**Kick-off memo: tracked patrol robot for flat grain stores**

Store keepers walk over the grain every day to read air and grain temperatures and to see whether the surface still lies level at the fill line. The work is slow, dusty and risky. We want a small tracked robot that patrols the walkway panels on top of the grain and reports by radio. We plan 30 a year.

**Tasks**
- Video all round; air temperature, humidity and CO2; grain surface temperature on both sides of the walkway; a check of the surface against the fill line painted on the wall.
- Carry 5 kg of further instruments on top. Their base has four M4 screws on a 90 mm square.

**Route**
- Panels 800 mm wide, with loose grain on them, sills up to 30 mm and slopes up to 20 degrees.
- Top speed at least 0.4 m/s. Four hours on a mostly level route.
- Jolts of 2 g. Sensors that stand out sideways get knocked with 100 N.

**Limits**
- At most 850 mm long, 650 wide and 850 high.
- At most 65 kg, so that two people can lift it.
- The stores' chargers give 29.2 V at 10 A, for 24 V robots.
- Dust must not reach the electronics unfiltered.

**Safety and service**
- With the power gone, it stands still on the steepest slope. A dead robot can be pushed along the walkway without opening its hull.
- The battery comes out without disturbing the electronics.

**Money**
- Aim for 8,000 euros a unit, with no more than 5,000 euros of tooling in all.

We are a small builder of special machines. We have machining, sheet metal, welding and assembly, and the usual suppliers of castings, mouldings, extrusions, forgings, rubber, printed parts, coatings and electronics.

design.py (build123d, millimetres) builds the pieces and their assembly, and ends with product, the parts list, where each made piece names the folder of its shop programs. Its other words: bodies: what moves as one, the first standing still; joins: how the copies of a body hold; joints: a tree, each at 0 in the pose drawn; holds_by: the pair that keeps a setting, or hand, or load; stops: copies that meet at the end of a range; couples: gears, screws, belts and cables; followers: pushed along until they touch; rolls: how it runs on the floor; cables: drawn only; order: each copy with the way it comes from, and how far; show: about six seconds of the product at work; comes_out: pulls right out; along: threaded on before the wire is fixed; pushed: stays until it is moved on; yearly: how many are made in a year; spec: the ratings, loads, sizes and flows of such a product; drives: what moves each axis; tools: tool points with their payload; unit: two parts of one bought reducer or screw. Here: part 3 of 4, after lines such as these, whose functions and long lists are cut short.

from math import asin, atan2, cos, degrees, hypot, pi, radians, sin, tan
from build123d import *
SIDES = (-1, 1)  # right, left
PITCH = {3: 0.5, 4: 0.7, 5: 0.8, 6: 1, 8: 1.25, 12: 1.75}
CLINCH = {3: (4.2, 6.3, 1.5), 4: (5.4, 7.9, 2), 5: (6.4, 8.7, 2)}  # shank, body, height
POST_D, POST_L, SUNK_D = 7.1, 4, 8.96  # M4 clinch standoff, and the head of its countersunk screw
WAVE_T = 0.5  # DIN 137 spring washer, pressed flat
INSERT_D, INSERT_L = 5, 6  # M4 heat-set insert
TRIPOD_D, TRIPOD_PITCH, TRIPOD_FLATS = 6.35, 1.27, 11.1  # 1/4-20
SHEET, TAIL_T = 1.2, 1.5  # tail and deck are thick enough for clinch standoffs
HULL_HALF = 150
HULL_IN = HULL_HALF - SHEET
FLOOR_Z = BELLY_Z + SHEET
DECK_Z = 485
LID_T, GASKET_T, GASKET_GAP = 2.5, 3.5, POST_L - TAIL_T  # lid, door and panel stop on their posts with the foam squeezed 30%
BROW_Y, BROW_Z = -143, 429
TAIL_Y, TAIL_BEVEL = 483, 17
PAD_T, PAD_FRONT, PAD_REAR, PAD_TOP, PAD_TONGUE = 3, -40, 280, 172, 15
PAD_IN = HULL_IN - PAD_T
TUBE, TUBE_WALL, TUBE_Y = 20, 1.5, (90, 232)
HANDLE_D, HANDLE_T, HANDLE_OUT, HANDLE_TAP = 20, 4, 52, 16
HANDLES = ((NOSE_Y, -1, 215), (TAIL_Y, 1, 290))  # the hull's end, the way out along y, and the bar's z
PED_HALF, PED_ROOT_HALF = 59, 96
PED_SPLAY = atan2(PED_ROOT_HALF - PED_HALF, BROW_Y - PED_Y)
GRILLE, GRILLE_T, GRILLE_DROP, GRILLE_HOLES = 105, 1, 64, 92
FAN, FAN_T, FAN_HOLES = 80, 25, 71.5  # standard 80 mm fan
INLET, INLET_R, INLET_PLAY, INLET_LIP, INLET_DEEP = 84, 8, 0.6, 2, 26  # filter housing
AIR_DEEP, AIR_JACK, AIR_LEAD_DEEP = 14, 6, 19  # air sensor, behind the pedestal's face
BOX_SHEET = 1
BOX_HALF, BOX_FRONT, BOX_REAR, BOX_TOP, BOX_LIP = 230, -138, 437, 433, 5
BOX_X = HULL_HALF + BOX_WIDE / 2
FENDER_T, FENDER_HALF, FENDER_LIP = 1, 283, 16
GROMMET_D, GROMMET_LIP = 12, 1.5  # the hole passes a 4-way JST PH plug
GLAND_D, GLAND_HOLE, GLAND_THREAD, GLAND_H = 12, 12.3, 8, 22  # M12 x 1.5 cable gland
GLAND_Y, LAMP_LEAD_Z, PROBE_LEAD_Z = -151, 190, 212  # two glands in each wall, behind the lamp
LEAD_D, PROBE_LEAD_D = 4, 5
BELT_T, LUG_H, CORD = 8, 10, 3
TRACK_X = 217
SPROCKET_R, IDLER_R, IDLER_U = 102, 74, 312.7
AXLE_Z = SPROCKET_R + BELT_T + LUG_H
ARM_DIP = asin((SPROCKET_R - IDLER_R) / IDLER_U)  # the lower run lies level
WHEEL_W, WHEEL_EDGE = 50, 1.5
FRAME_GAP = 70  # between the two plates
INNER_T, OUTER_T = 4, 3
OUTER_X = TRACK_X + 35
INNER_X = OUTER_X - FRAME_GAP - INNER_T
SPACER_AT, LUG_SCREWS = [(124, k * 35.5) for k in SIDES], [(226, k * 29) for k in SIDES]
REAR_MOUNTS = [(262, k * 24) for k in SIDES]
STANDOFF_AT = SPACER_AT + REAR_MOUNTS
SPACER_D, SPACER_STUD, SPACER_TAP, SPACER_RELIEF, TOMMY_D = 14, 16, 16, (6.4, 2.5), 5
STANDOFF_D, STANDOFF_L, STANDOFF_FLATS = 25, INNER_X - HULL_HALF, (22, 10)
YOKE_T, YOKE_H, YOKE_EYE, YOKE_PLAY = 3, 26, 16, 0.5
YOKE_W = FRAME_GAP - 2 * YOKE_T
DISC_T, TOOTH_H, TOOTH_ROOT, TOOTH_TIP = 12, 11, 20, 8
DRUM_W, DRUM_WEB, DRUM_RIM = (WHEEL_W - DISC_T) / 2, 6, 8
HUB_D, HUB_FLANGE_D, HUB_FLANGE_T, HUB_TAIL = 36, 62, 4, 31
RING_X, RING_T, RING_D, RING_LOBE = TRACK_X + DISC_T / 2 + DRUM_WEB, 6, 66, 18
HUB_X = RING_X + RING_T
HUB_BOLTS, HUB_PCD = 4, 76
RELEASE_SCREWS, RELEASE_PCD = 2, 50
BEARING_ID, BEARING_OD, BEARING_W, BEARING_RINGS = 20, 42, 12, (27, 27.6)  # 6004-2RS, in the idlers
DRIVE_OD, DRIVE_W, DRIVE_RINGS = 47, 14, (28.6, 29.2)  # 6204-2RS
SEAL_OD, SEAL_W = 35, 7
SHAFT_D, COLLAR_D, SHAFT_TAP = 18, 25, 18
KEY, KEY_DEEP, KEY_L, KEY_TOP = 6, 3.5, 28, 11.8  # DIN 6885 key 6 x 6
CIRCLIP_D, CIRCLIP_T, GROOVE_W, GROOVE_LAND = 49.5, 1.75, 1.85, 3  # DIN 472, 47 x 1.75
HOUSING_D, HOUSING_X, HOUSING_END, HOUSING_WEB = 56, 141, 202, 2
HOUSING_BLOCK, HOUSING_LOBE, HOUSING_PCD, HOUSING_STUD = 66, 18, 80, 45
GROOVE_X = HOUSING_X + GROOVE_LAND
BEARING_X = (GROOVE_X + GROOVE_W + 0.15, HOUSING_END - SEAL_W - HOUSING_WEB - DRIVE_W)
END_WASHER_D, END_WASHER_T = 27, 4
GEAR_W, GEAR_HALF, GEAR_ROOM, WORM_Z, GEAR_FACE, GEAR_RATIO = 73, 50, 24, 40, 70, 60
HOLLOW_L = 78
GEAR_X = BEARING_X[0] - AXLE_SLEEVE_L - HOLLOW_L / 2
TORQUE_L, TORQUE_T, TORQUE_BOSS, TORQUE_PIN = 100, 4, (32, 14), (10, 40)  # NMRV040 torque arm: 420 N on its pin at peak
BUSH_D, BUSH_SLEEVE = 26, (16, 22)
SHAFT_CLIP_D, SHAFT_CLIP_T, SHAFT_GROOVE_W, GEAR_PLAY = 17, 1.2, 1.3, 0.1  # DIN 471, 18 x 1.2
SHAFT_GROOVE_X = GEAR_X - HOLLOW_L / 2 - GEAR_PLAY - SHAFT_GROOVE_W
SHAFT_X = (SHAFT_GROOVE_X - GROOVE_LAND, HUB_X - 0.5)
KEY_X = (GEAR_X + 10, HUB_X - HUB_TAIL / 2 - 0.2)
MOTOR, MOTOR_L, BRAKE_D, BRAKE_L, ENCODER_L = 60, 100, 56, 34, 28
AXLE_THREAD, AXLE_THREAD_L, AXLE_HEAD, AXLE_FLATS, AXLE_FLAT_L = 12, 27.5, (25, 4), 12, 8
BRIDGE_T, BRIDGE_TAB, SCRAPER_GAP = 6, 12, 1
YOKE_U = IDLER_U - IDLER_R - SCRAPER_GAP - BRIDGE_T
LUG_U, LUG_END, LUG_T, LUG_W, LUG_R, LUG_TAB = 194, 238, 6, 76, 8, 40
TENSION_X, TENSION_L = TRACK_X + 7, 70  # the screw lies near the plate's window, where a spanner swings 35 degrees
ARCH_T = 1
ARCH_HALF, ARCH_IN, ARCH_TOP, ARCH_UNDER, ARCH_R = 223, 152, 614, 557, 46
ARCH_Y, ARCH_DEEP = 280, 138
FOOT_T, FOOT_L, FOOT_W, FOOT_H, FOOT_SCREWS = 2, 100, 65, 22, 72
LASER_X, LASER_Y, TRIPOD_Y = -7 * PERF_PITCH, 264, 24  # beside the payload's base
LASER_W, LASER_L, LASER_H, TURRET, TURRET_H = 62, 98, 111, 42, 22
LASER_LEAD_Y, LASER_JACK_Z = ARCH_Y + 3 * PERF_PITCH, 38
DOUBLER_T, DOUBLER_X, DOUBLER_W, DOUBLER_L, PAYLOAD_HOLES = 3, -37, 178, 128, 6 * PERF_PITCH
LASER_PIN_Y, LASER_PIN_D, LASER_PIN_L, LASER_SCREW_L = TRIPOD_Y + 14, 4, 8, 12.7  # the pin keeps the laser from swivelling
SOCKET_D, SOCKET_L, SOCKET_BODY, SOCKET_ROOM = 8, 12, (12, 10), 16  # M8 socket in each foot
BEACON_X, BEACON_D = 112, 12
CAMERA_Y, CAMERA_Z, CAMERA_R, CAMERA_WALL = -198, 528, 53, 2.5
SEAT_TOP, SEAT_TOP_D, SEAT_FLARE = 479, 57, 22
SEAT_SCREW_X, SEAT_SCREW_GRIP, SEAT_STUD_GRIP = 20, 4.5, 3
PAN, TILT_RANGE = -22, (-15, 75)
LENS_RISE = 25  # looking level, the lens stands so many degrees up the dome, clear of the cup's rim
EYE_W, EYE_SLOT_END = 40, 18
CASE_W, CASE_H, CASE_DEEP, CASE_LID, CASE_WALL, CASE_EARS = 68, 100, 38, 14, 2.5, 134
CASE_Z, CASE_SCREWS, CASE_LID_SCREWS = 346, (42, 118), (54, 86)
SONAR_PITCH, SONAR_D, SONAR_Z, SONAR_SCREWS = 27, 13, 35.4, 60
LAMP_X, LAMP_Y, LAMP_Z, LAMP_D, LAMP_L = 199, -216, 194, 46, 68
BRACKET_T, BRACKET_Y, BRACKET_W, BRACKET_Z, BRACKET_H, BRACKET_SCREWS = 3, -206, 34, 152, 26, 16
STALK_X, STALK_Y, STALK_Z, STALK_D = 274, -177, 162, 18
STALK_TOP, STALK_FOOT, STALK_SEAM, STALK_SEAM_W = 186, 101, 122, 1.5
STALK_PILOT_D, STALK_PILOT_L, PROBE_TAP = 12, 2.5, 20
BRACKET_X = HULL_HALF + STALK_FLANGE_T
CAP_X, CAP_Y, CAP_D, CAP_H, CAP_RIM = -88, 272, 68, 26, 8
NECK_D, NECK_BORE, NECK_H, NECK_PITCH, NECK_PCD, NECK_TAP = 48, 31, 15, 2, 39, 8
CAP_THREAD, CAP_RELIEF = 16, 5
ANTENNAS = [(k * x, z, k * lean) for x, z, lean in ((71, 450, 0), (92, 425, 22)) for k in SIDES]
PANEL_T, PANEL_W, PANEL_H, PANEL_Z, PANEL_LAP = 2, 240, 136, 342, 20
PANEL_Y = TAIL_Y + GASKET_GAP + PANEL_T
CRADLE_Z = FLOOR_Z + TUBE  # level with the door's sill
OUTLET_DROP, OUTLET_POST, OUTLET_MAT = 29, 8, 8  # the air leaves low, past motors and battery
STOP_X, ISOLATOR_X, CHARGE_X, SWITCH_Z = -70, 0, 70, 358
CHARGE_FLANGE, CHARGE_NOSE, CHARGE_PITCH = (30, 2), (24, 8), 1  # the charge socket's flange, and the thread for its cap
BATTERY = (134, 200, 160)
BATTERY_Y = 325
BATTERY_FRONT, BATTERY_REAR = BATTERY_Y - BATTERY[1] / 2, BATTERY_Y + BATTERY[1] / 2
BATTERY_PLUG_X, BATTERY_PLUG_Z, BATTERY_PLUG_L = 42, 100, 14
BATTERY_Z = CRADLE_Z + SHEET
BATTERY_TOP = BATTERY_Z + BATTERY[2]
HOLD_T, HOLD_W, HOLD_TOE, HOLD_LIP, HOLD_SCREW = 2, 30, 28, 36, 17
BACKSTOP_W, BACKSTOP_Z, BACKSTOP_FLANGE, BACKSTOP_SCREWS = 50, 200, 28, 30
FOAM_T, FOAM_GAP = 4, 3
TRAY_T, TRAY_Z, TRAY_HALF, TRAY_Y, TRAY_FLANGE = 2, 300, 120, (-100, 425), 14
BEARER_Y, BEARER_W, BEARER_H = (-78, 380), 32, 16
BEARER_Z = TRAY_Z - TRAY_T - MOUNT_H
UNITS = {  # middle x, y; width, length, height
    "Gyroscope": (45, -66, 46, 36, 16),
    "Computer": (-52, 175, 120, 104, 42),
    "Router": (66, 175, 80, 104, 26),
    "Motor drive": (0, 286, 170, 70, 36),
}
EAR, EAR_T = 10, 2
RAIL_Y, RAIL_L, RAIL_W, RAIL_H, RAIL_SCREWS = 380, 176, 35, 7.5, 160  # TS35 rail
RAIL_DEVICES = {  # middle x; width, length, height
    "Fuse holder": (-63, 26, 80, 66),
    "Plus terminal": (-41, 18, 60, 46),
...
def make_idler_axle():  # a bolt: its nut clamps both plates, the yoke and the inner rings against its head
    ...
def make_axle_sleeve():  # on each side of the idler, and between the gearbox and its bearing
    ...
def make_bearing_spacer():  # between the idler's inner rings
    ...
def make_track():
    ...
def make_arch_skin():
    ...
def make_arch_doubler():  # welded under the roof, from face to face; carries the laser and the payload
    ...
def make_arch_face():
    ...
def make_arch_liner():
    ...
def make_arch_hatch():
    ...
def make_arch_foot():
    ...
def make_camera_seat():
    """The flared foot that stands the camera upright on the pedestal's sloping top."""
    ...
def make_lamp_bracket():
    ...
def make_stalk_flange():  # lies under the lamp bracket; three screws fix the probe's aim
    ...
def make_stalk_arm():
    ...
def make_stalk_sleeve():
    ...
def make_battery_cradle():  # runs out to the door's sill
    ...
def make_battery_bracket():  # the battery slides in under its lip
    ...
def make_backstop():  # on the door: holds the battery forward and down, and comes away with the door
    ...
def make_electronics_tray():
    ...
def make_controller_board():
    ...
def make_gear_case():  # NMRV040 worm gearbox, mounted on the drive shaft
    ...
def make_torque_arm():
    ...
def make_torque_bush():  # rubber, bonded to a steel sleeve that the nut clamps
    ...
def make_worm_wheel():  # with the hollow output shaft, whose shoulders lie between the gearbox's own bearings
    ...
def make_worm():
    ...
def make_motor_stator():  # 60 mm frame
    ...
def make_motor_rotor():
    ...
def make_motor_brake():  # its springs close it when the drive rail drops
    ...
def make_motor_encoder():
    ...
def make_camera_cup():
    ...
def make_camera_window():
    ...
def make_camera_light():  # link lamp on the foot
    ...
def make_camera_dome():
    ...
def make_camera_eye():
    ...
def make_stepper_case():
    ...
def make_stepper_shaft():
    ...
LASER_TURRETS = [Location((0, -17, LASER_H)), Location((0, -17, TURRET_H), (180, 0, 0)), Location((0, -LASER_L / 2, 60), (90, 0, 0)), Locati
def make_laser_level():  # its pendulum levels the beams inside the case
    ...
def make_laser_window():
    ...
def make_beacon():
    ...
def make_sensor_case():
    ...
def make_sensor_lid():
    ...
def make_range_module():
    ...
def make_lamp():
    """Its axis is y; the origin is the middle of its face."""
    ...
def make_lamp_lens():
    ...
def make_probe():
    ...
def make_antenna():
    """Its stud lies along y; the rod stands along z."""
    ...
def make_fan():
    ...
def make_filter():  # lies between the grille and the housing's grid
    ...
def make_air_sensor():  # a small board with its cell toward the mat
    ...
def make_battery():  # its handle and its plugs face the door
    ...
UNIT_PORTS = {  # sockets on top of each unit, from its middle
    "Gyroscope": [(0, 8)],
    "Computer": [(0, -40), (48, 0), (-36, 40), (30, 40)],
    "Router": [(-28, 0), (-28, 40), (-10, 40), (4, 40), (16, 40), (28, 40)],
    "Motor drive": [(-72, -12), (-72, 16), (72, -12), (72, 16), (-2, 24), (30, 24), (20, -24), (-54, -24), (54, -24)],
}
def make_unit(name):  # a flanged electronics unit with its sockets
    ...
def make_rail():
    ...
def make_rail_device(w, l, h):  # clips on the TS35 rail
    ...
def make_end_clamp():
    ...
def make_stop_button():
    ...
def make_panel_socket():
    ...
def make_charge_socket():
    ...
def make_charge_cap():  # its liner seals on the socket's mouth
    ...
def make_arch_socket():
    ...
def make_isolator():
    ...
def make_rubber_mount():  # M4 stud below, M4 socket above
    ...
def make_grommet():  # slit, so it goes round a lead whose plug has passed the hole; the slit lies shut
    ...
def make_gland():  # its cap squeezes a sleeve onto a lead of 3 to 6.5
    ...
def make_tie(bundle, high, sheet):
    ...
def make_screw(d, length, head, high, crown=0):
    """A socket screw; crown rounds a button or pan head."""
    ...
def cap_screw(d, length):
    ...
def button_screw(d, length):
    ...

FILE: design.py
def pan_screw(d, length):
    return make_screw(d, length, *{2.9: (5.5, 2.4), 3: (5.6, 2.4)}[d], 1.3)


def make_hex_bolt(d, length, flats, high):
    with BuildPart() as p:
        with BuildSketch():
            RegularPolygon(flats / 2, 6, major_radius=False)
        extrude(amount=high)
        Cylinder(d / 2, length, align=HANG)
    return p.part


def make_nut(d, flats, high, collar=0):
    with BuildPart() as p:
        with BuildSketch():
            RegularPolygon(flats / 2, 6, major_radius=False)
        extrude(amount=high)
        Cylinder(flats * 0.47, high + collar, align=BASE)
        Hole(d / 2)
    return p.part


def make_ring(bore, outside, high):
    with BuildPart() as p:
        revolve(turned([(outside, high)], bore), Axis.Z)
    return p.part


def make_clinch_nut(d):
    shank, body, high = CLINCH[d]
    with BuildPart() as p:
        Cylinder(body / 2, high, align=BASE)
        Cylinder(shank / 2, 0.9, align=HANG)
        Hole(d / 2)
    return p.part


def make_insert():
    with BuildPart() as p:
        Cylinder(INSERT_D / 2, INSERT_L, align=HANG)
        Hole(2)
    return p.part


def make_stud(d, length):
    with BuildPart() as p:
        Cylinder(d / 2, length, align=BASE)
    return p.part


def make_sunk_screw(d, length):
    with BuildPart() as p:
        revolve(Plane.XZ * outline([(0, 0), (SUNK_D / 2, 0), (d / 2, (d - SUNK_D) / 2), (d / 2, -length), (0, -length)]), Axis.Z)
        with BuildSketch():
            RegularPolygon(d * 0.32, 6, major_radius=False)
        extrude(amount=-1.5, mode=Mode.SUBTRACT)
    return p.part


def make_circlip():
    with BuildPart() as p:
        with BuildSketch():
            Circle(CIRCLIP_D / 2)
            with Locations((0.9, 0)):
                Circle(CIRCLIP_D / 2 - 3.2, mode=Mode.SUBTRACT)
            with Locations(*[(CIRCLIP_D / 2 - 4.6, k * 8) for k in SIDES]):
                Circle(2.9)
                Circle(1.25, mode=Mode.SUBTRACT)
            with Locations((CIRCLIP_D / 2, 0)):
                Rectangle(16, 11, mode=Mode.SUBTRACT)
        extrude(amount=CIRCLIP_T)
    return p.part


def make_shaft_clip():
    with BuildPart() as p:
        with BuildSketch():
            with Locations((-0.5, 0)):
                Circle(SHAFT_CLIP_D / 2 + 1.9)
            with Locations(*[(SHAFT_CLIP_D / 2 + 1.6, k * 2.8) for k in SIDES]):
                Circle(2)
                Circle(1, mode=Mode.SUBTRACT)
            Circle(SHAFT_CLIP_D / 2, mode=Mode.SUBTRACT)
            with Locations((SHAFT_CLIP_D / 2, 0)):
                Rectangle(10, 2, mode=Mode.SUBTRACT)
        extrude(amount=SHAFT_CLIP_T)
    return p.part


def make_foam_pad():
    with BuildPart() as p:
        Box(HOLD_W, HOLD_W, FOAM_T, align=HANG)
    return p.part


def make_shaft_seal():
    with BuildPart() as p:
        revolve(Plane.XZ * outline([(SEAL_OD / 2, 0), (SEAL_OD / 2, SEAL_W), (10.6, SEAL_W), (9.8, 2), (10.8, 1), (12, 2), (12, 5), (16, 5), (16, 0)]), Axis.Z)
    return p.part


def make_key():
    with BuildPart() as p:
        with BuildSketch(Plane.YZ):
            SlotOverall(KEY_L, KEY, rotation=90)
        extrude(amount=KEY)
    return p.part


# ---------------------------------------------------------------- assembly

def both(x, u=0, v=0):
    return [track(k, x, u, v) for k in SIDES]


def along_arm(u, x):
    """Places in both track units, with z toward the sprocket."""
    return [t * Rot(0, -90, 0) for t in both(x, u)]


def cheek_place(k):
    way = Vector(-k * sin(PED_SPLAY), -cos(PED_SPLAY), 0)
    return Location(Plane((k * PED_ROOT_HALF, BROW_Y, 0), x_dir=way, z_dir=way.cross(Vector(UP)))) * Pos(0, 0, -SHEET if k > 0 else 0)


CAMERA_AT = Pos(0, CAMERA_Y, CAMERA_Z)
DOME_AT = CAMERA_AT * Rot(0, 0, PAN)
STEPPERS = [CAMERA_AT * Location((0, 0, -22), (0, 0, 180)), DOME_AT * Location(Plane((EYE_W / 2 + 5.5, 0, 0), x_dir=(0, 1, 0), z_dir=(-1, 0, 0)))]
MOTORS = [Location(Plane((k * GEAR_X, GEAR_FACE, AXLE_Z + WORM_Z), x_dir=(-1, 0, 0), z_dir=AFT)) for k in SIDES]
LASER_AT = Pos(LASER_X, LASER_Y, ARCH_TOP)
PANEL_AT = [Location(Plane((x, PANEL_Y, SWITCH_Z), x_dir=(1, 0, 0), z_dir=AFT)) for x in (STOP_X, ISOLATOR_X, CHARGE_X)]
CAP_AT = Pos(CAP_X, CAP_Y, DECK_Z)
HUB_HOLES = [t * Pos(x, y) for t in both(HUB_X) for x, y in ring(HUB_PCD, HUB_BOLTS)]
HUB_BACKS = [behind(h, RING_T + 2 * DRUM_WEB + DISC_T) for h in HUB_HOLES]
RELEASE_AT = [t * Pos(x, y) for t in both(HUB_X + HUB_FLANGE_T) for x, y in RELEASE_HOLES]
HOUSING_NUTS = [track(k, INNER_X + INNER_T, u, v) for k in SIDES for u, v in HOUSING_AT]
CASE_BOLTS = [c * Pos(x, y, CASE_WALL) for c in CASE_AT for x, y in grid(*CASE_SCREWS)]
GROMMETS = [place for k in SIDES for place in (at((k * BOX_X, BOX_FRONT, CASE_Z), FORE), *[at((k * HULL_IN, y, z), (-k, 0, 0)) for y, z in CROSSINGS.values()])]
GLANDS = [  # each with the thickness of its wall
    *[(at((k * HULL_HALF, GLAND_Y, z), (k, 0, 0)), SHEET) for k in SIDES for z in (LAMP_LEAD_Z, PROBE_LEAD_Z)], (CAMERA_LEAD_AT, SHEET), (at((LASER_X, LASER_LEAD_Y, ARCH_TOP)), ARCH_T)]
MOTOR_TIES = [Location(Plane((k * HULL_IN, MOTOR_LOOM_Y, z), x_dir=AFT, z_dir=(-k, 0, 0))) for k in SIDES for z in MOTOR_TIE_Z]
LASER_SCREW_AT = behind(LASER_AT * Pos(0, TRIPOD_Y), ARCH_T + DOUBLER_T)
FOAM_PADS = [*[Pos(0, BATTERY_Y + k * (BATTERY[1] / 2 + HOLD_W / 2 - HOLD_LIP), BATTERY_TOP + FOAM_GAP) for k in SIDES], at((0, BATTERY_REAR + FOAM_GAP, (BACKSTOP_Z + BATTERY_TOP) / 2 + 1), AFT)]
SHAFT_ENDS = both(HUB_X)
DRIVE_BEARINGS = [track(k, x) for k in SIDES for x in BEARING_X]
IDLER_BEARINGS = [track(k, x, IDLER_U) for k in SIDES for x in (TRACK_X - WHEEL_W / 2, TRACK_X + WHEEL_W / 2 - BEARING_W)]


def each(places, piece):
    return [place * piece for place in places]


def on_rail(name):
    x, *size = RAIL_DEVICES[name]
    return Pos(x, RAIL_Y, TRAY_Z + RAIL_H) * make_rail_device(*size)


def tray_ties(name):
    bundle, spots = TRAY_TIES[name]
    return each([Location((x, y, TRAY_Z), turn) for x, y, turn in spots], make_tie(bundle, TIE_H, TRAY_T))


if __name__ == "__main__":
    nut4, nut5 = make_clinch_nut(4), make_clinch_nut(5)
    screw4, short4, sunk4, post4 = button_screw(4, 8), button_screw(4, 6), make_sunk_screw(4, 8), make_ring(4, POST_D, POST_L)
    wave6, wave8, sleeve = make_ring(6.4, 12, WAVE_T), make_ring(8.4, 16, WAVE_T), make_axle_sleeve()
    assembly = Compound(children=[
        Location() * make_nose_and_belly(),  # Nose and belly-1
        *each([Pos(-HULL_HALF, 0, 0), Pos(HULL_IN, 0, 0)], make_hull_side()),  # Hull side
        Location() * make_tail_and_deck(),  # Tail and deck-1
        *each([Pos(-HULL_IN, 0, 0), Pos(PAD_IN, 0, 0)], make_track_pad()),  # Track pad
        *each([track(k, PAD_IN, u, v) for k in SIDES for u, v in STANDOFF_AT], make_stud(8, 16)),  # Track stud
        *each([track(k, PAD_IN, u, v) for k in SIDES for u, v in HOUSING_AT], make_stud(8, HOUSING_STUD)),  # Housing stud
        *each([pin * Pos(0, 0, -PAD_T) for pin in TORQUE_PINS], make_stud(*TORQUE_PIN)),  # Torque pin
        *each([Pos(-HULL_IN, 0, 0), Pos(PAD_IN, 0, 0)], make_nose_pad()),  # Nose pad
        *each([Pos(0, y, FLOOR_Z + TUBE / 2) for y in TUBE_Y], make_crossmember()),  # Crossmember
        Pos(0, 0, CRADLE_Z) * make_battery_cradle(),  # Battery cradle-1
        *each([Pos(0, y, BEARER_Z) for y in BEARER_Y], make_tray_bearer()),  # Tray bearer
        Location() * make_pedestal(),  # Pedestal-1

        *each([cheek_place(k) for k in SIDES], make_cheek()),  # Cheek
        *each([Pos(k * (HULL_HALF + FENDER_HALF - FENDER_T) / 2, 0, 0) for k in SIDES], make_fender()),  # Fender
        *each([Pos(k * (FENDER_HALF - FENDER_T / 2), 0, 0) for k in SIDES], make_fender_lip()),  # Fender lip
        *each([Pos(k * BOX_X, 0, 0) for k in SIDES], make_side_box()),  # Side box
        *each([Pos(k * (BOX_HALF - BOX_SHEET / 2), 0, 0) for k in SIDES], make_side_panel()),  # Side panel
        *each([Pos(k * BOX_X, ARCH_Y, BOX_TOP - BOX_SHEET) for k in SIDES], make_arch_pad()),  # Arch pad
        *each(HANDLE_PLATES, make_handle_plate()),  # Handle plate
        *each([at((-HULL_HALF, y + way * HANDLE_OUT, z), (1, 0, 0)) for y, way, z in HANDLES], make_handle_bar()),  # Handle bar
        *each(HANDLE_SCREWS, button_screw(8, 16)),  # Handle screw
        *each([s * Pos(0, 0, -LID_T - POST_L) for s in LID_SCREWS], post4),  # Lid post
        *each([s * Pos(0, 0, -LID_T - POST_L) for s in DOOR_SCREWS], post4),  # Door post
        *each([s * Pos(0, 0, -PANEL_T - POST_L) for s in PANEL_SCREWS], post4),  # Panel post
        *each([behind(s, GRILLE_T + INLET_LIP + SHEET) for s in GRILLE_SCREWS], nut4),  # Grille nut
        *each([behind(s, SEAT_SCREW_GRIP + SHEET) for s in SEAT_SCREWS], nut4),  # Seat nut
        *each([behind(s, CASE_WALL + BOX_SHEET) for s in CASE_BOLTS], nut4),  # Case nut
        *each([behind(s, 2 * FOOT_T + BOX_SHEET) for s in FOOT_BOLTS], nut4),  # Foot nut
        *each([behind(at((x, y, BEARER_Z)), SHEET) for x, y in MOUNTS], nut4),  # Bearer nut
        *each([at((k * PAD_IN, y, z), (-k, 0, 0)) for k in SIDES for y, z in STALK_HOLES], nut5),  # Bracket nut
        behind(CRADLE_BOLT, HOLD_T + SHEET) * nut5,  # Cradle nut-1
        *each([g * Pos(0, 0, -BOX_SHEET - GROMMET_LIP) for g in GROMMETS], make_grommet()),  # Grommet
        *each([place for place, _ in GLANDS], make_gland()),  # Gland
        *each([behind(*gland) for gland in GLANDS], make_nut(GLAND_D, 18, 6)),  # Gland nut
        *each(MOTOR_TIES, make_tie(MOTOR_LOOM_D, WALL_TIE_H, SHEET)),  # Motor tie

        *each([Pos(k * GEAR_X, 0, AXLE_Z) for k in SIDES], make_gear_case()),  # Gear case
        *each(both(GEAR_X), make_worm_wheel()),  # Worm wheel
        *each([m * Pos(0, 0, -1) for m in MOTORS], make_worm()),  # Worm
        *each(MOTORS, make_motor_stator()),  # Motor stator
        *each([m * Pos(0, 0, -27) for m in MOTORS], make_motor_rotor()),  # Motor rotor
        *each([m * Pos(0, 0, MOTOR_L) for m in MOTORS], make_motor_brake()),  # Motor brake
        *each([m * Pos(0, 0, MOTOR_L + BRAKE_L) for m in MOTORS], make_motor_encoder()),  # Motor encoder
        *each(TORQUE_ARMS, make_torque_arm()),  # Torque arm
        *each(GEAR_SCREWS, wave6),  # Arm washer
        *each([s * Pos(0, 0, WAVE_T) for s in GEAR_SCREWS], button_screw(6, 12)),  # Arm screw
        *each(TORQUE_PINS, make_torque_bush()),  # Torque bush
        *each([pin * Pos(0, 0, BUSH_SLEEVE[1]) for pin in TORQUE_PINS], make_nut(TORQUE_PIN[0], 16, 8.4, 3)),  # Torque nut
        *each(both(HOUSING_X), make_bearing_housing()),  # Bearing housing
        *each(HOUSING_NUTS, wave8),  # Housing washer
        *each([n * Pos(0, 0, WAVE_T) for n in HOUSING_NUTS], make_nut(8, 13, 6.8)),  # Housing nut
        *each(both(SHAFT_X[0]), make_drive_shaft()),  # Drive shaft
        *each(both(GEAR_X + HOLLOW_L / 2), sleeve),  # Gear sleeve
        *each(both(SHAFT_GROOVE_X), make_shaft_clip()),  # Shaft clip
        *each(DRIVE_BEARINGS, make_ring(BEARING_ID, DRIVE_RINGS[0], DRIVE_W)),  # Drive bearing inner
        *each(DRIVE_BEARINGS, make_ring(DRIVE_RINGS[1], DRIVE_OD, DRIVE_W)),  # Drive bearing outer
        *each(both(HOUSING_END - SEAL_W), make_shaft_seal()),  # Shaft seal
        *each(both(GROOVE_X), make_circlip()),  # Circlip
        *each([track(k, x, SHAFT_D / 2 - KEY_DEEP) for k in SIDES for x in KEY_X], make_key()),  # Key
        *each(both(HUB_X - HUB_TAIL), make_sprocket_hub()),  # Sprocket hub
        *each(both(RING_X), make_drive_ring()),  # Drive ring
        *each(RELEASE_AT, wave6),  # Release washer
        *each([r * Pos(0, 0, WAVE_T) for r in RELEASE_AT], cap_screw(6, 10)),  # Release screw
        *each(both(TRACK_X), make_sprocket_disc()),  # Sprocket disc
        *each([t for k in SIDES for t in (behind(track(k, TRACK_X), DISC_T / 2), track(k, TRACK_X + DISC_T / 2))], make_sprocket_drum()),  # Sprocket drum
        *each(HUB_HOLES, cap_screw(6, 40)),  # Sprocket bolt
        *each(HUB_BACKS, make_ring(6.4, 18, 1.6)),  # Sprocket washer
        *each([h * Pos(0, 0, 1.6) for h in HUB_BACKS], make_nut(6, 10, 5.2, 1.8)),  # Sprocket nut
        *each(SHAFT_ENDS, make_end_washer()),  # End washer
        *each([e * Pos(0, 0, END_WASHER_T) for e in SHAFT_ENDS], wave8),  # Spring washer
        *each([e * Pos(0, 0, END_WASHER_T + WAVE_T) for e in SHAFT_ENDS], cap_screw(8, 16)),  # Shaft screw
        *each([track(k, HULL_HALF, u, v) for k in SIDES for u, v in STANDOFF_AT], make_track_standoff()),  # Track standoff
        *each([track(k, INNER_X + INNER_T, u, v) for k in SIDES for u, v in REAR_MOUNTS], button_screw(8, 16)),  # Standoff screw
        *each(both(INNER_X), make_inner_plate()),  # Inner plate
        *each(both(INNER_X + INNER_T), make_tension_lug()),  # Tension lug
        *each(along_arm(YOKE_U - TENSION_L, TENSION_X), make_hex_bolt(8, TENSION_L, 13, 5.3)),  # Tension screw
        *each(along_arm(LUG_U, TENSION_X), make_nut(8, 13, 6.8)),  # Tension locknut
        *each([behind(track(k, OUTER_X, u, v), 0) for k in SIDES for u, v in SPACER_AT], make_track_spacer()),  # Track spacer
        *each(both(TRACK_X - WHEEL_W / 2, IDLER_U), make_idler_wheel()),  # Idler wheel
        *each(both(INNER_X - AXLE_HEAD[1], IDLER_U), make_idler_axle()),  # Idler axle
        *each(IDLER_BEARINGS, make_ring(BEARING_ID, BEARING_RINGS[0], BEARING_W)),  # Idler bearing inner
        *each(IDLER_BEARINGS, make_ring(BEARING_RINGS[1], BEARING_OD, BEARING_W)),  # Idler bearing outer
        *each(both(TRACK_X - WHEEL_W / 2 + BEARING_W, IDLER_U), make_bearing_spacer()),  # Bearing spacer
        *each([t for k in SIDES for t in (behind(track(k, TRACK_X, IDLER_U), WHEEL_W / 2), track(k, TRACK_X + WHEEL_W / 2, IDLER_U))], sleeve),  # Axle sleeve
        *each(along_arm(YOKE_U + BRIDGE_T, TRACK_X - YOKE_W / 2), make_yoke_bridge()),  # Yoke bridge
        *each(both(INNER_X + INNER_T, IDLER_U), make_inner_yoke_arm()),  # Inner yoke arm
        *each(both(OUTER_X - YOKE_T, IDLER_U), make_outer_yoke_arm()),  # Outer yoke arm
        *each(both(TRACK_X), make_track()),  # Track
        *each(both(OUTER_X), make_outer_plate()),  # Outer plate
        *each([track(k, OUTER_X + OUTER_T, u, v) for k in SIDES for u, v in SPACER_AT + LUG_SCREWS], button_screw(8, 12)),  # Plate screw
        *each(both(OUTER_X + OUTER_T, IDLER_U), make_ring(13, 24, 2.5)),  # Axle washer
        *each(both(OUTER_X + OUTER_T + 2.5, IDLER_U), make_nut(12, 18, 10.8, 3.6)),  # Axle nut

        Pos(0, BATTERY_Y, BATTERY_Z) * make_battery(),  # Battery-1
        BATTERY_END * make_battery_bracket(),  # Battery bracket-1
        *each(FOAM_PADS, make_foam_pad()),  # Foam pad
        CRADLE_BOLT * button_screw(5, 8),  # Cradle screw-1
        DOOR_AT * make_door_gasket(),  # Door gasket-1
        DOOR_AT * Pos(0, 0, GASKET_GAP) * make_battery_door(),  # Battery door-1
        *each(DOOR_SCREWS, sunk4),  # Door screw
        Location() * make_backstop(),  # Backstop-1
        *each([behind(s, LID_T + HOLD_T) for s in BACKSTOP_BOLTS], nut4),  # Backstop nut
        *each(BACKSTOP_BOLTS, screw4),  # Backstop screw
        *each(OUTLET_POSTS, make_ring(4, POST_D, OUTLET_POST)),  # Outlet post
        OUTLET_AT * make_outlet_filter(),  # Outlet filter-1
        *each([post * Pos(0, 0, OUTLET_POST + GRILLE_T) for post in OUTLET_POSTS], screw4),  # Outlet screw
        *each([Pos(x, y, BEARER_Z) for x, y in MOUNTS], make_rubber_mount()),  # Rubber mount
        Location() * make_electronics_tray(),  # Electronics tray-1
        *each([Pos(x, y, TRAY_Z) for x, y in MOUNTS], screw4),  # Tray screw
        *each([behind(s, EAR_T + TRAY_T) for s in UNIT_SCREWS] + [behind(s, 1 + TRAY_T) for s in RAIL_BOLTS], nut4),  # Tray nut
        *each(UNIT_SCREWS, screw4),  # Unit screw
        Pos(*UNITS["Gyroscope"][:2], TRAY_Z) * make_unit("Gyroscope"),  # Gyroscope-1
        Pos(*UNITS["Computer"][:2], TRAY_Z) * make_unit("Computer"),  # Computer-1
        Pos(*UNITS["Router"][:2], TRAY_Z) * make_unit("Router"),  # Router-1
        Pos(*UNITS["Motor drive"][:2], TRAY_Z) * make_unit("Motor drive"),  # Motor drive-1
        Pos(0, RAIL_Y, TRAY_Z) * make_rail(),  # Rail-1
        *each(RAIL_BOLTS, short4),  # Rail screw
        on_rail("Fuse holder"),  # Fuse holder-1
        on_rail("Plus terminal"),  # Plus terminal-1
        on_rail("Contactor"),  # Contactor-1
        on_rail("Minus terminal"),  # Minus terminal-1
        on_rail("Converter"),  # Converter-1
        on_rail("Charge diode"),  # Charge diode-1
        *each([Pos(k * END_CLAMP_X, RAIL_Y, TRAY_Z + RAIL_H) for k in SIDES], make_end_clamp()),  # End clamp
        *tray_ties("Loom tie"),  # Loom tie
        *tray_ties("Bundle tie"),  # Bundle tie
        *tray_ties("Lane tie"),  # Lane tie
        *tray_ties("Lead tie"),  # Lead tie
        *each([Pos(x, BOARD_Y + y, TRAY_Z - TRAY_T) for x, y in BOARD_HOLES], make_ring(3, CLINCH[3][0], BOARD_POST)),  # Board post
        Pos(0, BOARD_Y, BOARD_Z) * make_controller_board(),  # Controller board-1
        *each([Pos(x, BOARD_Y + y, BOARD_Z + BOARD_T) for x, y in BOARD_HOLES], pan_screw(3, 6)),  # Board screw
        Location() * make_panel_gasket(),  # Panel gasket-1
        Location() * make_rear_panel(),  # Rear panel-1
        *each(PANEL_SCREWS, screw4),  # Panel screw
        PANEL_AT[0] * Pos(0, 0, -44) * make_stop_button(),  # Stop button-1
        PANEL_AT[1] * make_isolator(),  # Isolator-1
        *each([h * Pos(0, 0, 4) for h in ISOLATOR_HOLES], button_screw(4, 10)),  # Isolator screw
        *each([behind(h, PANEL_T) for h in ISOLATOR_HOLES], nut4),  # Isolator nut
        PANEL_AT[2] * Pos(0, 0, -24) * make_charge_socket(),  # Charge socket-1
        PANEL_AT[2] * Pos(0, 0, CHARGE_FLANGE[1] + 1) * make_charge_cap(),  # Charge cap-1
        CAP_AT * Pos(0, 0, -24) * make_panel_socket(),  # Service socket-1
        *each([behind(PANEL_AT[0], PANEL_T), behind(PANEL_AT[2], PANEL_T), behind(CAP_AT, LID_T)], make_nut(22, 25, 4)),  # Panel ring nut
        *each([Location((x, TAIL_Y, z), (0, lean, 0)) for x, z, lean in ANTENNAS], make_antenna()),  # Antenna
        *each([behind(h, TAIL_T) for h in ANTENNA_HOLES], make_nut(6.35, 10, 3)),  # Antenna nut
        Location() * make_lid_gasket(),  # Lid gasket-1
        Location() * make_lid(),  # Lid-1
        *each(LID_SCREWS, sunk4),  # Lid screw
        CAP_AT * make_cap_neck(),  # Cap neck-1
        *each([behind(CAP_AT * Pos(x, y), LID_T) for x, y in ring(NECK_PCD, 3)], pan_screw(3, 8)),  # Neck screw
        CAP_AT * make_cap(),  # Cap-1

        GRILLE_AT * make_filter_housing(),  # Filter housing-1
        GRILLE_AT * Pos(0, 0, INLET_LIP) * make_filter(),  # Filter-1
        *each([GRILLE_AT * Pos(0, 0, INLET_LIP), OUTLET_AT * Pos(0, 0, OUTLET_POST - LID_T)], make_grille()),  # Grille
        *each(GRILLE_SCREWS, screw4),  # Grille screw
        *each(CASSETTE_SCREWS, pan_screw(2.9, 9.5)),  # Cassette screw
        GRILLE_AT * Pos(0, 0, -AIR_DEEP) * make_air_sensor(),  # Air sensor-1
        *each([GRILLE_AT * s * Pos(0, 0, BOARD_T) for s in AIR_SCREWS], pan_screw(2.9, 9.5)),  # Inlet screw
        *each([GRILLE_AT * s for s in FAN_INSERTS], make_insert()),  # Fan insert
        behind(GRILLE_AT, INLET_DEEP) * make_fan(),  # Fan-1
        *each([GRILLE_AT * s * Pos(0, 0, FAN_T) for s in FAN_INSERTS], button_screw(4, 30)),  # Fan screw
        Pos(0, CAMERA_Y, SEAT_TOP) * make_camera_seat(),  # Camera seat-1
        *each(SEAT_SCREWS, screw4),  # Seat screw
        Location((0, CAMERA_Y, SEAT_TOP - SEAT_STUD_GRIP), (180, 0, 0)) * make_hex_bolt(TRIPOD_D, 9, TRIPOD_FLATS, 4),  # Camera screw-1
        CAMERA_AT * make_camera_cup(),  # Camera cup-1
        CAMERA_AT * make_camera_window(),  # Camera window-1
        Location((0, CAMERA_Y, SEAT_TOP + 2), -15) * Location(Plane((-SEAT_TOP_D / 2, 0, 0), x_dir=FORE, z_dir=(-1, 0, 0))) * make_camera_light(),  # Camera light-1
        DOME_AT * make_camera_dome(),  # Camera dome-1
        DOME_AT * Rot(-LENS_RISE, 0, 0) * make_camera_eye(),  # Camera eye-1
        *each(STEPPERS, make_stepper_case()),  # Stepper case
        *each(STEPPERS, make_stepper_shaft()),  # Stepper shaft
        *each(CASE_AT, make_sensor_case()),  # Sensor case
        *each(CASE_BOLTS, screw4),  # Case screw
        *each([c * Pos(0, 0, SONAR_Z) for c in CASE_AT], make_range_module()),  # Range module
        *each([c * Pos(0, k * SONAR_SCREWS / 2, SONAR_Z + 1.6) for c in CASE_AT for k in SIDES], pan_screw(2.9, 9.5)),  # Module screw
        *each([c * Pos(0, 0, CASE_DEEP) for c in CASE_AT], make_sensor_lid()),  # Sensor lid
        *each([c * Pos(x, y, CASE_DEEP + CASE_LID - 4) for c in CASE_AT for x, y in grid(*CASE_LID_SCREWS)], pan_screw(3, 16)),  # Sensor lid screw
        *each([Location((k * BRACKET_X, BRACKET_Y, BRACKET_Z), 90 - k * 90) for k in SIDES], make_lamp_bracket()),  # Lamp bracket
        *each(BRACKET_BOLTS, button_screw(5, 16)),  # Bracket screw
        *each([Pos(k * LAMP_X, LAMP_Y, LAMP_Z) for k in SIDES], make_lamp()),  # Lamp
        *each([at((k * LAMP_X, LAMP_Y + 4, LAMP_Z), FORE) for k in SIDES], make_lamp_lens()),  # Lamp lens
        *each([at((k * LAMP_X, BRACKET_Y, BRACKET_Z - BRACKET_T), DOWN) for k in SIDES], make_nut(6, 10, 5.2, 1.8)),  # Lamp nut
        *each([Pos(-BRACKET_X, 0, 0), Pos(HULL_HALF, 0, 0)], make_stalk_flange()),  # Stalk flange
        *each([at((k * (BRACKET_X - STALK_PILOT_L), STALK_Y, STALK_Z), (k, 0, 0)) for k in SIDES], make_stalk_arm()),  # Stalk arm
        *each([Location((k * STALK_X, STALK_Y, STALK_FOOT), 90 - k * 90) for k in SIDES], make_stalk_sleeve()),  # Stalk sleeve
        *each(STALK_BOLTS, button_screw(5, 12)),  # Stalk screw
        *each([Pos(k * STALK_X, STALK_Y, STALK_FOOT - 21) for k in SIDES], make_probe()),  # Probe
        *each([at((k * STALK_X, STALK_Y, STALK_FOOT), DOWN) for k in SIDES], make_nut(12, 18, 6)),  # Probe locknut

        *each([Location((k * BOX_X, ARCH_Y, BOX_TOP), 90 - k * 90) for k in SIDES], make_arch_foot()),  # Arch foot
        *each(FOOT_BOLTS, screw4),  # Foot screw
        *each([Pos(k * BOX_X, ARCH_Y, BOX_TOP - SOCKET_BODY[1]) for k in SIDES], make_arch_socket()),  # Arch socket
        *each([Pos(k * BOX_X, ARCH_Y, BOX_TOP + FOOT_T) for k in SIDES], make_nut(SOCKET_D, 13, 4)),  # Socket nut
        Pos(0, ARCH_Y, 0) * make_arch_skin(),  # Arch skin-1
        Pos(0, ARCH_Y, ARCH_TOP - ARCH_T) * make_arch_doubler(),  # Arch doubler-1
        LASER_AT * Pos(0, LASER_PIN_Y, -ARCH_T - DOUBLER_T) * make_stud(LASER_PIN_D, LASER_PIN_L),  # Laser pin-1
        *each([Pos(0, ARCH_Y + k * (ARCH_DEEP - ARCH_T) / 2, 0) for k in SIDES], make_arch_face()),  # Arch face
        Pos(0, ARCH_Y, 0) * make_arch_liner(),  # Arch liner-1
        *each([behind(s, FOOT_T + ARCH_T) for s in ARCH_BOLTS], nut5),  # Arch nut
        *each(ARCH_BOLTS, button_screw(5, 8)),  # Arch screw
        Pos(0, ARCH_Y, 0) * make_arch_hatch(),  # Arch hatch-1
        *each([behind(s, 2 * ARCH_T) for s in HATCH_SCREWS], nut4),  # Hatch nut
        *each(HATCH_SCREWS, short4),  # Hatch screw
        LASER_AT * make_laser_level(),  # Laser level-1
        *each([LASER_AT * t for t in LASER_TURRETS], make_laser_window()),  # Laser window
        LASER_SCREW_AT * make_ring(6.4, 12, 1.6),  # Laser washer-1
        LASER_SCREW_AT * Pos(0, 0, 1.6) * cap_screw(TRIPOD_D, LASER_SCREW_L),  # Laser screw-1
        Pos(BEACON_X, ARCH_Y, ARCH_TOP - 14) * make_beacon(),  # Beacon-1
        at((BEACON_X, ARCH_Y, ARCH_TOP - ARCH_T), DOWN) * make_nut(12, 14, 3),  # Beacon nut-1
    ])


# ---------------------------------------------------------------- product

YELLOW, ORANGE, BLACK, ANODISED = "#f2b20a paint", "#cf6630 paint", "black paint", "#1b1b1d anodised"
GEARMOTOR = "24 V 200 W 3000 rpm brushless motor with 0.6 N m spring-applied brake and 1000-line encoder on NMRV040 worm gearbox 60:1"
CAMERA = "pan-tilt Wi-Fi camera 5 V 5 W with two geared stepper motors 64:1"
LASER = "self-levelling 16-line green laser level 5 V 3 W"
LAMP = "LED spot lamp 24 V 10 W"
TORQUE_ARM = "torque arm with rubber bush for NMRV040"
HANDS = ("right", "left")


def made(name, material, finish, **more):
    return {name: {"folder": name.lower().replace(" ", "_"), "material": material, "finish": finish, **more}}


def bought(name, what, finish=None, material=None, grams=None, **more):
    given = {"finish": finish, "material": material, "grams": grams}
    return {name: {"bought": what, **{k: v for k, v in given.items() if v}, **more}}


def thread(male, d, start, end, pitch=None):
    return {"male": male, "d": d, "pitch": pitch or PITCH[d], "from": list(start), "to": list(end)}


def axial(male, d, z0, z1, pitch=None):
    return thread(male, d, (0, 0, z0), (0, 0, z1), pitch)


def copies(name, count):
    return [f"{name}-{i + 1}" for i in range(count)]


def of(side, name, count=1):
    """The copies of a piece on one side of the robot."""
    return [f"{name}-{(side > 0) * count + i + 1}" for i in range(count)]


def pairs(firsts, seconds, how):
    """Joins each of the first copies to the second in its turn."""
    return [[a, seconds[i * len(seconds) // len(firsts)], how] for i, a in enumerate(firsts)]


def put(names, way=UP, travel=40):
    return {"put": [names] if isinstance(names, str) else names, "from": list(way), "travel": travel}


def lower(names, way, travel):
    """Goes down through the deck's hatch, then into its place from a way."""
    return {"put": names, "path": [[travel * v for v in way], [0, 0, 440]]}


def group(name, steps, way, travel):
    return [{"group": name, "steps": steps}, put("@" + name, way, travel)]


def against(way):
    return [-v for v in way]


def lead(d, finish, *corners):
    """A cable along straight runs, with a bend of a little over three diameters at each corner."""
    p = [Vector(c) for c in corners]
    ways = [(b - a).normalized() for a, b in zip(p, p[1:])]
    through = [(p[0], ways[0])]
    for corner, a, b in zip(p[1:], ways, ways[1:]):
        back = 3.2 * d * tan(radians(a.get_angle(b)) / 2)
        through += [(corner - a * back, a), (corner + b * back, b)]
    through.append((p[-1], ways[-1]))
    return {"d": d, "finish": finish, "through": [["frame", [round(v, 2) for v in q], [round(v, 4) for v in way]] for q, way in through]}


def rise(end, z):
    return [end, (end[0], end[1], z)]


def fall(z, end):
    return [(end[0], end[1], z), end]


def port(unit, i):
    x, y, _, _, h = UNITS[unit]
    return (x + UNIT_PORTS[unit][i][0], y + UNIT_PORTS[unit][i][1], TRAY_Z + h + 6)


def terminal(device, end, dx=0):
    """A screw terminal at the front (-1) or rear (1) of a rail device."""
    x, _, l, h = RAIL_DEVICES[device]
    return (x + dx, RAIL_Y + end * (l / 2 - 9), TRAY_Z + RAIL_H + h - 16)

def plug(name, dx=0):
    return (BOARD_PLUGS[name][0] + dx, BOARD_Y + BOARD_PLUGS[name][1], BOARD_Z + BOARD_T)


def hop(d, finish, start, end, z):
    return lead(d, finish, *rise(start, z), *fall(z, end))


def tied(x, ys, bundle, d, angle, k=1):
    """The straight run of a lead through ties on the tray; it lies at an angle round its bundle."""
    dx, dz = ring(bundle - d, 1, angle)[0]
    return [(k * (x + dx), y, LOOM_Z + dz) for y in ys]


def from_board(d, finish, start, run, *rest):
    """Rises from a plug straight into a tied run."""
    return lead(d, finish, *rise(start, run[0][2]), *run, *rest)


def climb(run, z):
    return [*run, (*run[-1][:2], z)]


def side_leads(k, hand):
    out = []
    for d, y, z, angle, socket, over in ((7, MOTOR / 2 + 10, MOTOR_L - 22, 270, 2 * (k > 0), 382), (5, 36, MOTOR_L + BRAKE_L + ENCODER_L / 2, 65, 1 + 2 * (k > 0), 368),
                                         (LEAD_D, 36, MOTOR_L + BRAKE_L / 2, 140, 7 + (k > 0), 358)):
        dx, dy = ring(MOTOR_LOOM_D - d, 1, angle)[0]
        up_wall = rise((k * (HULL_IN - WALL_TIE_H + dx), MOTOR_LOOM_Y + dy, 240), over)
        out.append(lead(d, "black rubber", *rise(point_on(MOTORS[k > 0], 0, y, z), 215), *up_wall, *fall(over, port("Motor drive", socket))))
    x, probe, lamp, top = k * BOX_X, plug(hand + " probe"), plug(hand + " lamp"), plug("laser" if k < 0 else "beacon")
    sonar = plug(hand + " range")
    out.append(from_board(LEAD_D, "grey plastic", sonar, tied(LANE_X, (sonar[1], CROSSING_Y), LOOM_D, LEAD_D, 90, k),
                          (k * (HULL_HALF + 10), *CROSSINGS["range"]), (x, CROSSING_Y, CASE_Z), (x, BOX_FRONT - SONAR_Z + 6, CASE_Z)))
    out.append(from_board(PROBE_LEAD_D, "white plastic", probe, climb(tied(LANE_X, (probe[1], GLAND_Y + 26), LOOM_D, PROBE_LEAD_D, 220, k), PROBE_LEAD_Z),
                          *[(k * px, GLAND_Y, PROBE_LEAD_Z) for px in (TRAY_HALF + 5, BOX_HALF)], *fall(202, (k * STALK_X, STALK_Y, STALK_FOOT + 18))))
    out.append(from_board(LEAD_D, "black rubber", lamp, climb(tied(LANE_X, (lamp[1], GLAND_Y), LOOM_D, LEAD_D, 340, k), LAMP_LEAD_Z), (k * (LAMP_X - LAMP_D / 2 + 9), GLAND_Y, LAMP_LEAD_Z)))
    out.append(from_board(LEAD_D, "black rubber", top, [(k * (TRAY_HALF + 8), top[1], LOOM_Z)], (k * (TRAY_HALF + 8), *CROSSINGS["arch"]), (x, *CROSSINGS["arch"]),
                          *fall(CROSSINGS["arch"][1], (x, ARCH_Y, BOX_TOP - SOCKET_BODY[1]))))
    for (ax, az, _), socket, angle, over in zip([a for a in ANTENNAS if k * a[0] > 0], (2, 3) if k < 0 else (4, 5), (135, 45), (346, 350)):
        across = [(cx, CROSS_Y + 7, over) for cx in (40, -80) if k < 0]
        out.append(lead(2.8, "black rubber", *rise(port("Router", socket), over), *across, *climb(tied(LANE_X, (260, 352), LANE_D, 2.8, angle, k), az + 12), (ax, 450, az), (ax, TAIL_Y - 10, az)))
    jack = ARCH_TOP + LASER_JACK_Z
    slack = [(x, ARCH_Y + y, z) for y, z in ((0, 480), (-50, 480), (-50, 530), (50, 530), (50, 580))]  # lets the arch be lifted and unplugged
    end = [*fall(580, (LASER_X, LASER_LEAD_Y, jack)), (LASER_X, LASER_Y + LASER_L / 2 - 12, jack)] if k < 0 else fall(580, (BEACON_X, ARCH_Y, ARCH_TOP - 14))
    out.append(lead(LEAD_D, "black rubber", (x, ARCH_Y, BOX_TOP + SOCKET_L - 6), *slack, *end))
    return out


def from_battery(d, finish, x, angle, past, over, end):
    """Leaves a plug on the battery's rear face, rises behind the tray, and comes forward through a tie."""
    y, z = BATTERY_REAR + BATTERY_PLUG_L, BATTERY_Z + BATTERY_PLUG_Z
    run = tied(LANE_X, (y + 18, REAR_TIE_Y - past), BUNDLE_D, d, angle, 1 if x > 0 else -1)
    return lead(d, finish, (x, y, z), *rise((x, y + 18, z), 250), *climb(run, over), *fall(over, end))


def point_on(place, x=0, y=0, z=0):
    return tuple((place * Pos(x, y, z)).position)


def to_panel(x, deep):
    return [(x, 426, SWITCH_Z), (x, PANEL_Y - deep, SWITCH_Z)]


def track_steps(k):
    out, back = (k, 0, 0), (-k, 0, 0)
    one = lambda name: of(k, name)
    inner, outer, keys = of(k, "Drive bearing inner", 2), of(k, "Drive bearing outer", 2), of(k, "Key", 2)
    idler_in, idler_out, sleeves = of(k, "Idler bearing inner", 2), of(k, "Idler bearing outer", 2), of(k, "Axle sleeve", 2)
    drums = of(k, "Sprocket drum", 2)
    gearmotor = [put([name for piece in ("Gear case", "Worm wheel", "Worm", "Motor stator", "Motor rotor", "Motor brake", "Motor encoder") for name in one(piece)]),
                 put(one("Torque arm") + one("Torque bush"), out, 20), put(of(k, "Arm washer", 4), out, 10), put(of(k, "Arm screw", 4), out, 15)]
    shaft = [put(one("Drive shaft")), put([inner[0], outer[0]], back, 110), put([inner[1], outer[1]], out, 70)]
    cartridge = [put(one("Bearing housing")), *group(f"shaft {k}", shaft, back, 110), put(one("Shaft seal"), out, 55), put(one("Circlip"), back, 100),
                 put(one("Gear sleeve"), back, 100), put(keys, ARM, 10)]
    sprocket = [put(one("Drive ring")), put(drums[1], back, 20), put(one("Sprocket disc"), back, 20), put(drums[0], back, 20), put(one("Sprocket hub"), out, 50),
                put(of(k, "Sprocket bolt", HUB_BOLTS), out, 50), put(of(k, "Sprocket washer", HUB_BOLTS), back, 20), put(of(k, "Sprocket nut", HUB_BOLTS), back, 20),
                put(of(k, "Release washer", RELEASE_SCREWS), out, 10), put(of(k, "Release screw", RELEASE_SCREWS), out, 15)]
    yoke = [put(one("Yoke bridge")), put(one("Inner yoke arm"), back, 10)]
    wheel = [put(one("Idler wheel")), put([idler_in[0], idler_out[0]], back, 20), put(one("Bearing spacer"), out, 45), put([idler_in[1], idler_out[1]], out, 20)]
    axle = [put(one("Idler axle")), *group(f"yoke {k}", yoke, against(ARM), 35), put(sleeves[0], out, 100)]
    plate = [put(one("Inner plate")), put(one("Tension lug"), out, 10), put(one("Tension locknut"), against(ARM), 10), put(one("Tension screw"), against(ARM), 75)]
    belt = [*group(f"sprocket {k}", sprocket, out, 10), *group(f"wheel {k}", wheel, out, 60), {"put": one("Track"), "in_place": "wound"}]
    return [
        put(of(k, "Track standoff", 4), out), *group(f"cartridge {k}", cartridge, out, 240),
        *group(f"plate {k}", plate, out, 130), put(of(k, "Track spacer", 2), out, 120), put(of(k, "Standoff screw", 2), out, 20),
        put(of(k, "Housing washer", 4), out, 25), put(of(k, "Housing nut", 4), out, 25),
        {"group": f"gearmotor {k}", "steps": gearmotor}, {"put": [f"@gearmotor {k}"], "path": [[-k * 88, 0, 0], [0, 0, 40], [0, 70, 0], [0, 0, 440]]},
        lower(one("Shaft clip"), back, 30), {"put": one("Torque nut"), "path": [[-k * 110, 0, 0], [0, 70, 0], [0, 0, 440]]},
        {"group": f"axle {k}", "steps": axle}, {"put": [f"@axle {k}"], "path": [[47 * v for v in ARM], [k * 130, 0, 0]]},
        # The belt is laid round both loose wheels on the bench. With the axle run forward, the three slide on together under the fender's lip, and nothing has to turn.
        *group(f"belt {k}", belt, out, 150), put(one("End washer"), out, 10), put(one("Spring washer"), out, 10), put(one("Shaft screw"), out, 25),
        put(sleeves[1], out, 40), put(one("Outer yoke arm"), out, 35),
        put(one("Outer plate"), out), put(of(k, "Plate screw", 4), out, 20), put(one("Axle washer"), out, 25), put(one("Axle nut"), out, 25),
    ]


def harness_steps(k):
    back, grommets = (-k, 0, 0), of(k, "Grommet", 1 + len(CROSSINGS))
    return [
        put(grommets[0], FORE, 10), put(grommets[1:], back, 10), lower(of(k, "Motor tie", len(MOTOR_TIE_Z)), back, 40),
        put(of(k, "Gland", 2), (k, 0, 0), 15), {"put": of(k, "Gland nut", 2), "path": [[-k * 40, 0, 0], [0, 120, 0], [0, 0, 440]]},
    ]


def fitting_steps(k):
    out = (k, 0, 0)
    one = lambda name: of(k, name)
    stalk = [put(one("Stalk flange")), put(one("Stalk arm"), out, 10), put(one("Stalk sleeve"), out, 10), put(one("Probe"), DOWN, 30), put(one("Probe locknut"), DOWN, 30)]
    return [
        *group(f"stalk {k}", stalk, out, 40), put(one("Stalk screw"), out, 15),
        put(one("Lamp bracket"), out, 20), put(of(k, "Bracket screw", 2), out, 18), put(one("Lamp") + one("Lamp lens"), UP, 20), put(one("Lamp nut"), DOWN, 15),
        put(one("Sensor case"), FORE, 20), put(of(k, "Case screw", 4), FORE, 12), put(one("Range module"), FORE, 20), put(of(k, "Module screw", 2), FORE, 12),
        put(one("Sensor lid"), FORE, 20), put(of(k, "Sensor lid screw", 4), FORE, 25),
    ]


def welding_steps(k):
    out = (k, 0, 0)
    pad = [put(of(k, "Arch pad")), put(of(k, "Foot nut", 4), DOWN, 5)]
    box = [put(of(k, "Side box")), put(of(k, "Case nut", 4), AFT, 5), *group(f"arch pad {k}", pad, DOWN, 10)]
    return [put(of(k, "Cheek"), (k, -1, 0), 30), put(of(k, "Fender"), out), *group(f"box {k}", box, out, 90), put(of(k, "Side panel"), out), put(of(k, "Fender lip"), out),
            put(of(k, "Handle plate", len(HANDLES)), out)]


def wall_steps(k):
    back = (-k, 0, 0)
    nose = [put(of(k, "Nose pad")), put(of(k, "Bracket nut", len(STALK_HOLES)), back, 5)]
    pad = [put(of(k, "Track pad")), put(of(k, "Track stud", len(STANDOFF_AT)), back, 20), put(of(k, "Housing stud", 4), back, 50), put(of(k, "Torque pin"), (k, 0, 0), 45)]
    return group(f"wall {k}", [put(of(k, "Hull side")), *group(f"nose pad {k}", nose, back, 10), *group(f"track pad {k}", pad, back, 50)], (k, 0, 0), 40)


def foot_steps(k):
    return group(f"foot {k}", [put(of(k, "Arch foot")), put(of(k, "Arch socket"), DOWN, 15), put(of(k, "Socket nut"), UP, 15)], UP, 15)


def side_joins(k):
    one = lambda name: of(k, name)
    welds = [("Fender", "Hull side"), ("Fender lip", "Fender"), ("Side box", "Hull side"), ("Side panel", "Side box"), ("Side panel", "Fender"), ("Track pad", "Hull side"),
             ("Nose pad", "Hull side"), ("Arch pad", "Side box"), ("Tension lug", "Inner plate"), ("Inner yoke arm", "Yoke bridge"), ("Stalk sleeve", "Stalk arm"), ("Stalk arm", "Stalk flange")]
    return [
        *[one(a) + one(b) + ["weld"] for a, b in welds],
        *pairs(["Nose and belly-1", "Tail and deck-1", *copies("Tray bearer", 2)], one("Hull side"), "weld"),
        *pairs(["Pedestal-1", "Nose and belly-1"], one("Cheek"), "weld"),
        *pairs(copies("Crossmember", 2), one("Track pad"), "weld"),
        *pairs(["Arch skin-1", "Arch liner-1"], one("Arch face"), "weld"),
        *pairs(of(k, "Handle plate", len(HANDLES)), one("Hull side"), "weld"),
        *pairs(of(k, "Drive bearing inner", 2), one("Drive shaft"), "press"),
        one("Shaft seal") + one("Bearing housing") + ["press"],
        *pairs(of(k, "Track stud", len(STANDOFF_AT)) + of(k, "Housing stud", 4) + one("Torque pin"), one("Track pad"), "press"),
        *pairs(of(k, "Motor tie", len(MOTOR_TIE_Z)), one("Hull side"), "snap"),
        one("Shaft clip") + one("Drive shaft") + ["snap"],
        *pairs(of(k, "Idler bearing outer", 2), one("Idler wheel"), "press"),
    ]


def driven(mm):
    """Both belts lay down so much of their cord."""
    return {"roll": mm, **{f"{hand} track": round(degrees(mm / (SPROCKET_R + CORD))) for hand in HANDS}}


ARM = [0, cos(ARM_DIP), -sin(ARM_DIP)]
ENTRY_Y, CROSS_Y = 105, 239  # leads enter the channel between computer and router, and cross the tray behind them
RED_WIRE, BLACK_WIRE, SIGNAL = "red plastic", "black plastic", "grey plastic"
FAN_LEAD = point_on(GRILLE_AT, 25, -25, -INLET_DEEP - FAN_T)
AIR_LEAD = [point_on(GRILLE_AT, 0, -y, -AIR_LEAD_DEEP) for y in (AIR_JACK, INLET / 2 + 18)]
CAMERA_RUN = [point_on(CAMERA_LEAD_AT, z=-32), point_on(CAMERA_AT, *CAMERA_BEND), point_on(CAMERA_AT, *CAMERA_JACK)]
FRONT_RUN = (-32, CROSSING_Y)
TILT_AXIS = [cos(radians(PAN)), sin(radians(PAN)), 0]
ON_TRAY, ON_RAIL = [name + "-1" for name in UNITS], [name + "-1" for name in RAIL_DEVICES]
ON_TIES = [name for tie, (_, spots) in TRAY_TIES.items() for name in copies(tie, len(spots))]
TRAY_NUTS = len(UNIT_SCREWS) + len(RAIL_BOLTS)
CAMERA_PARTS = ["Camera cup-1", "Camera window-1", "Camera light-1", "Camera dome-1", "Camera eye-1", *copies("Stepper case", 2), *copies("Stepper shaft", 2)]

product = {
    "name": "Tracked granary patrol robot",
    "yearly": 30,
    "pieces": {
        **{k: v for name in ("Nose and belly", "Hull side", "Tail and deck", "Tray bearer", "Battery cradle", "Pedestal", "Cheek", "Side box", "Side panel")
           for k, v in made(name, "steel DC01", YELLOW).items()},
        **{k: v for name in ("Track pad", "Nose pad", "Arch pad", "Crossmember", "Fender", "Fender lip", "Lamp bracket", "Handle plate") for k, v in made(name, "mild steel S235", YELLOW).items()},
        **{k: v for name in ("Lid", "Battery door", "Rear panel") for k, v in made(name, "aluminium 5052-H32", YELLOW).items()},
        **made("Lid gasket", "foam", "black rubber"),  # closed-cell EPDM
        **made("Door gasket", "foam", "black rubber"),
        **made("Panel gasket", "foam", "black rubber"),
        **made("Outlet filter", "foam", "white foam"),  # open-cell dust filter mat
        **made("Filter housing", "PA12", "light grey plastic"),
        **made("Cap neck", "aluminium 6061-T6", "aluminium", threads=[axial(True, NECK_D, 0, NECK_H, NECK_PITCH)]),
        **made("Cap", "acetal (POM)", "#f7c214 plastic", threads=[axial(False, NECK_D, 0, CAP_THREAD, NECK_PITCH)]),
        **made("Grille", "stainless steel 304", "stainless steel"),
        **made("Outer plate", "mild steel S235", ORANGE),
        **made("Inner plate", "mild steel S235", BLACK),
        **made("Tension lug", "mild steel S235", BLACK, threads=[
            thread(False, 8, *[(u, 0, TENSION_X - INNER_X - INNER_T) for u in (LUG_U, LUG_U + LUG_T)]), *[thread(False, 8, (u, v, FRAME_GAP), (u, v, FRAME_GAP - LUG_T)) for u, v in LUG_SCREWS]]),
        **made("Yoke bridge", "mild steel S235", BLACK),
        **made("Inner yoke arm", "mild steel S235", BLACK),
        **made("Outer yoke arm", "mild steel S235", "blackened steel"),
        **made("Track standoff", "aluminium 6061-T6", ANODISED, threads=[axial(False, 8, 0, STANDOFF_L)]),
        **made("Track spacer", "alloy steel 42CrMo4", "blackened steel", threads=[axial(True, 8, FRAME_GAP + SPACER_RELIEF[1], FRAME_GAP + SPACER_STUD), axial(False, 8, 0, SPACER_TAP)]),
        **made("Bearing housing", "aluminium 6061-T6", ANODISED),
        **made("Handle bar", "aluminium 6061-T6", ANODISED, threads=[axial(False, 8, 0, HANDLE_TAP), axial(False, 8, 2 * HULL_HALF, 2 * HULL_HALF - HANDLE_TAP)]),
        **made("Drive shaft", "steel C45", "blackened steel"),
        **made("Sprocket hub", "aluminium 7075-T6", ANODISED),
        **made("Drive ring", "mild steel S235", "blackened steel", threads=[thread(False, 6, (x, y, 0), (x, y, RING_T)) for x, y in RELEASE_HOLES]),
        **made("Sprocket disc", "acetal (POM)", "black plastic"),
        **made("Sprocket drum", "acetal (POM)", "black plastic"),
        **made("End washer", "stainless steel 303", "stainless steel"),
        **made("Idler wheel", "aluminium 6061-T6", ANODISED),
        **made("Idler axle", "steel C45", "zinc steel"),
        **made("Axle sleeve", "stainless steel 303", "stainless steel"),
        **made("Gear sleeve", "stainless steel 303", "stainless steel", folder="axle_sleeve"),
        **made("Bearing spacer", "stainless steel 303", "stainless steel"),
        **{k: v for name in ("Arch skin", "Arch face", "Arch liner", "Arch hatch", "Arch foot") for k, v in made(name, "stainless steel 304", "stainless steel").items()},
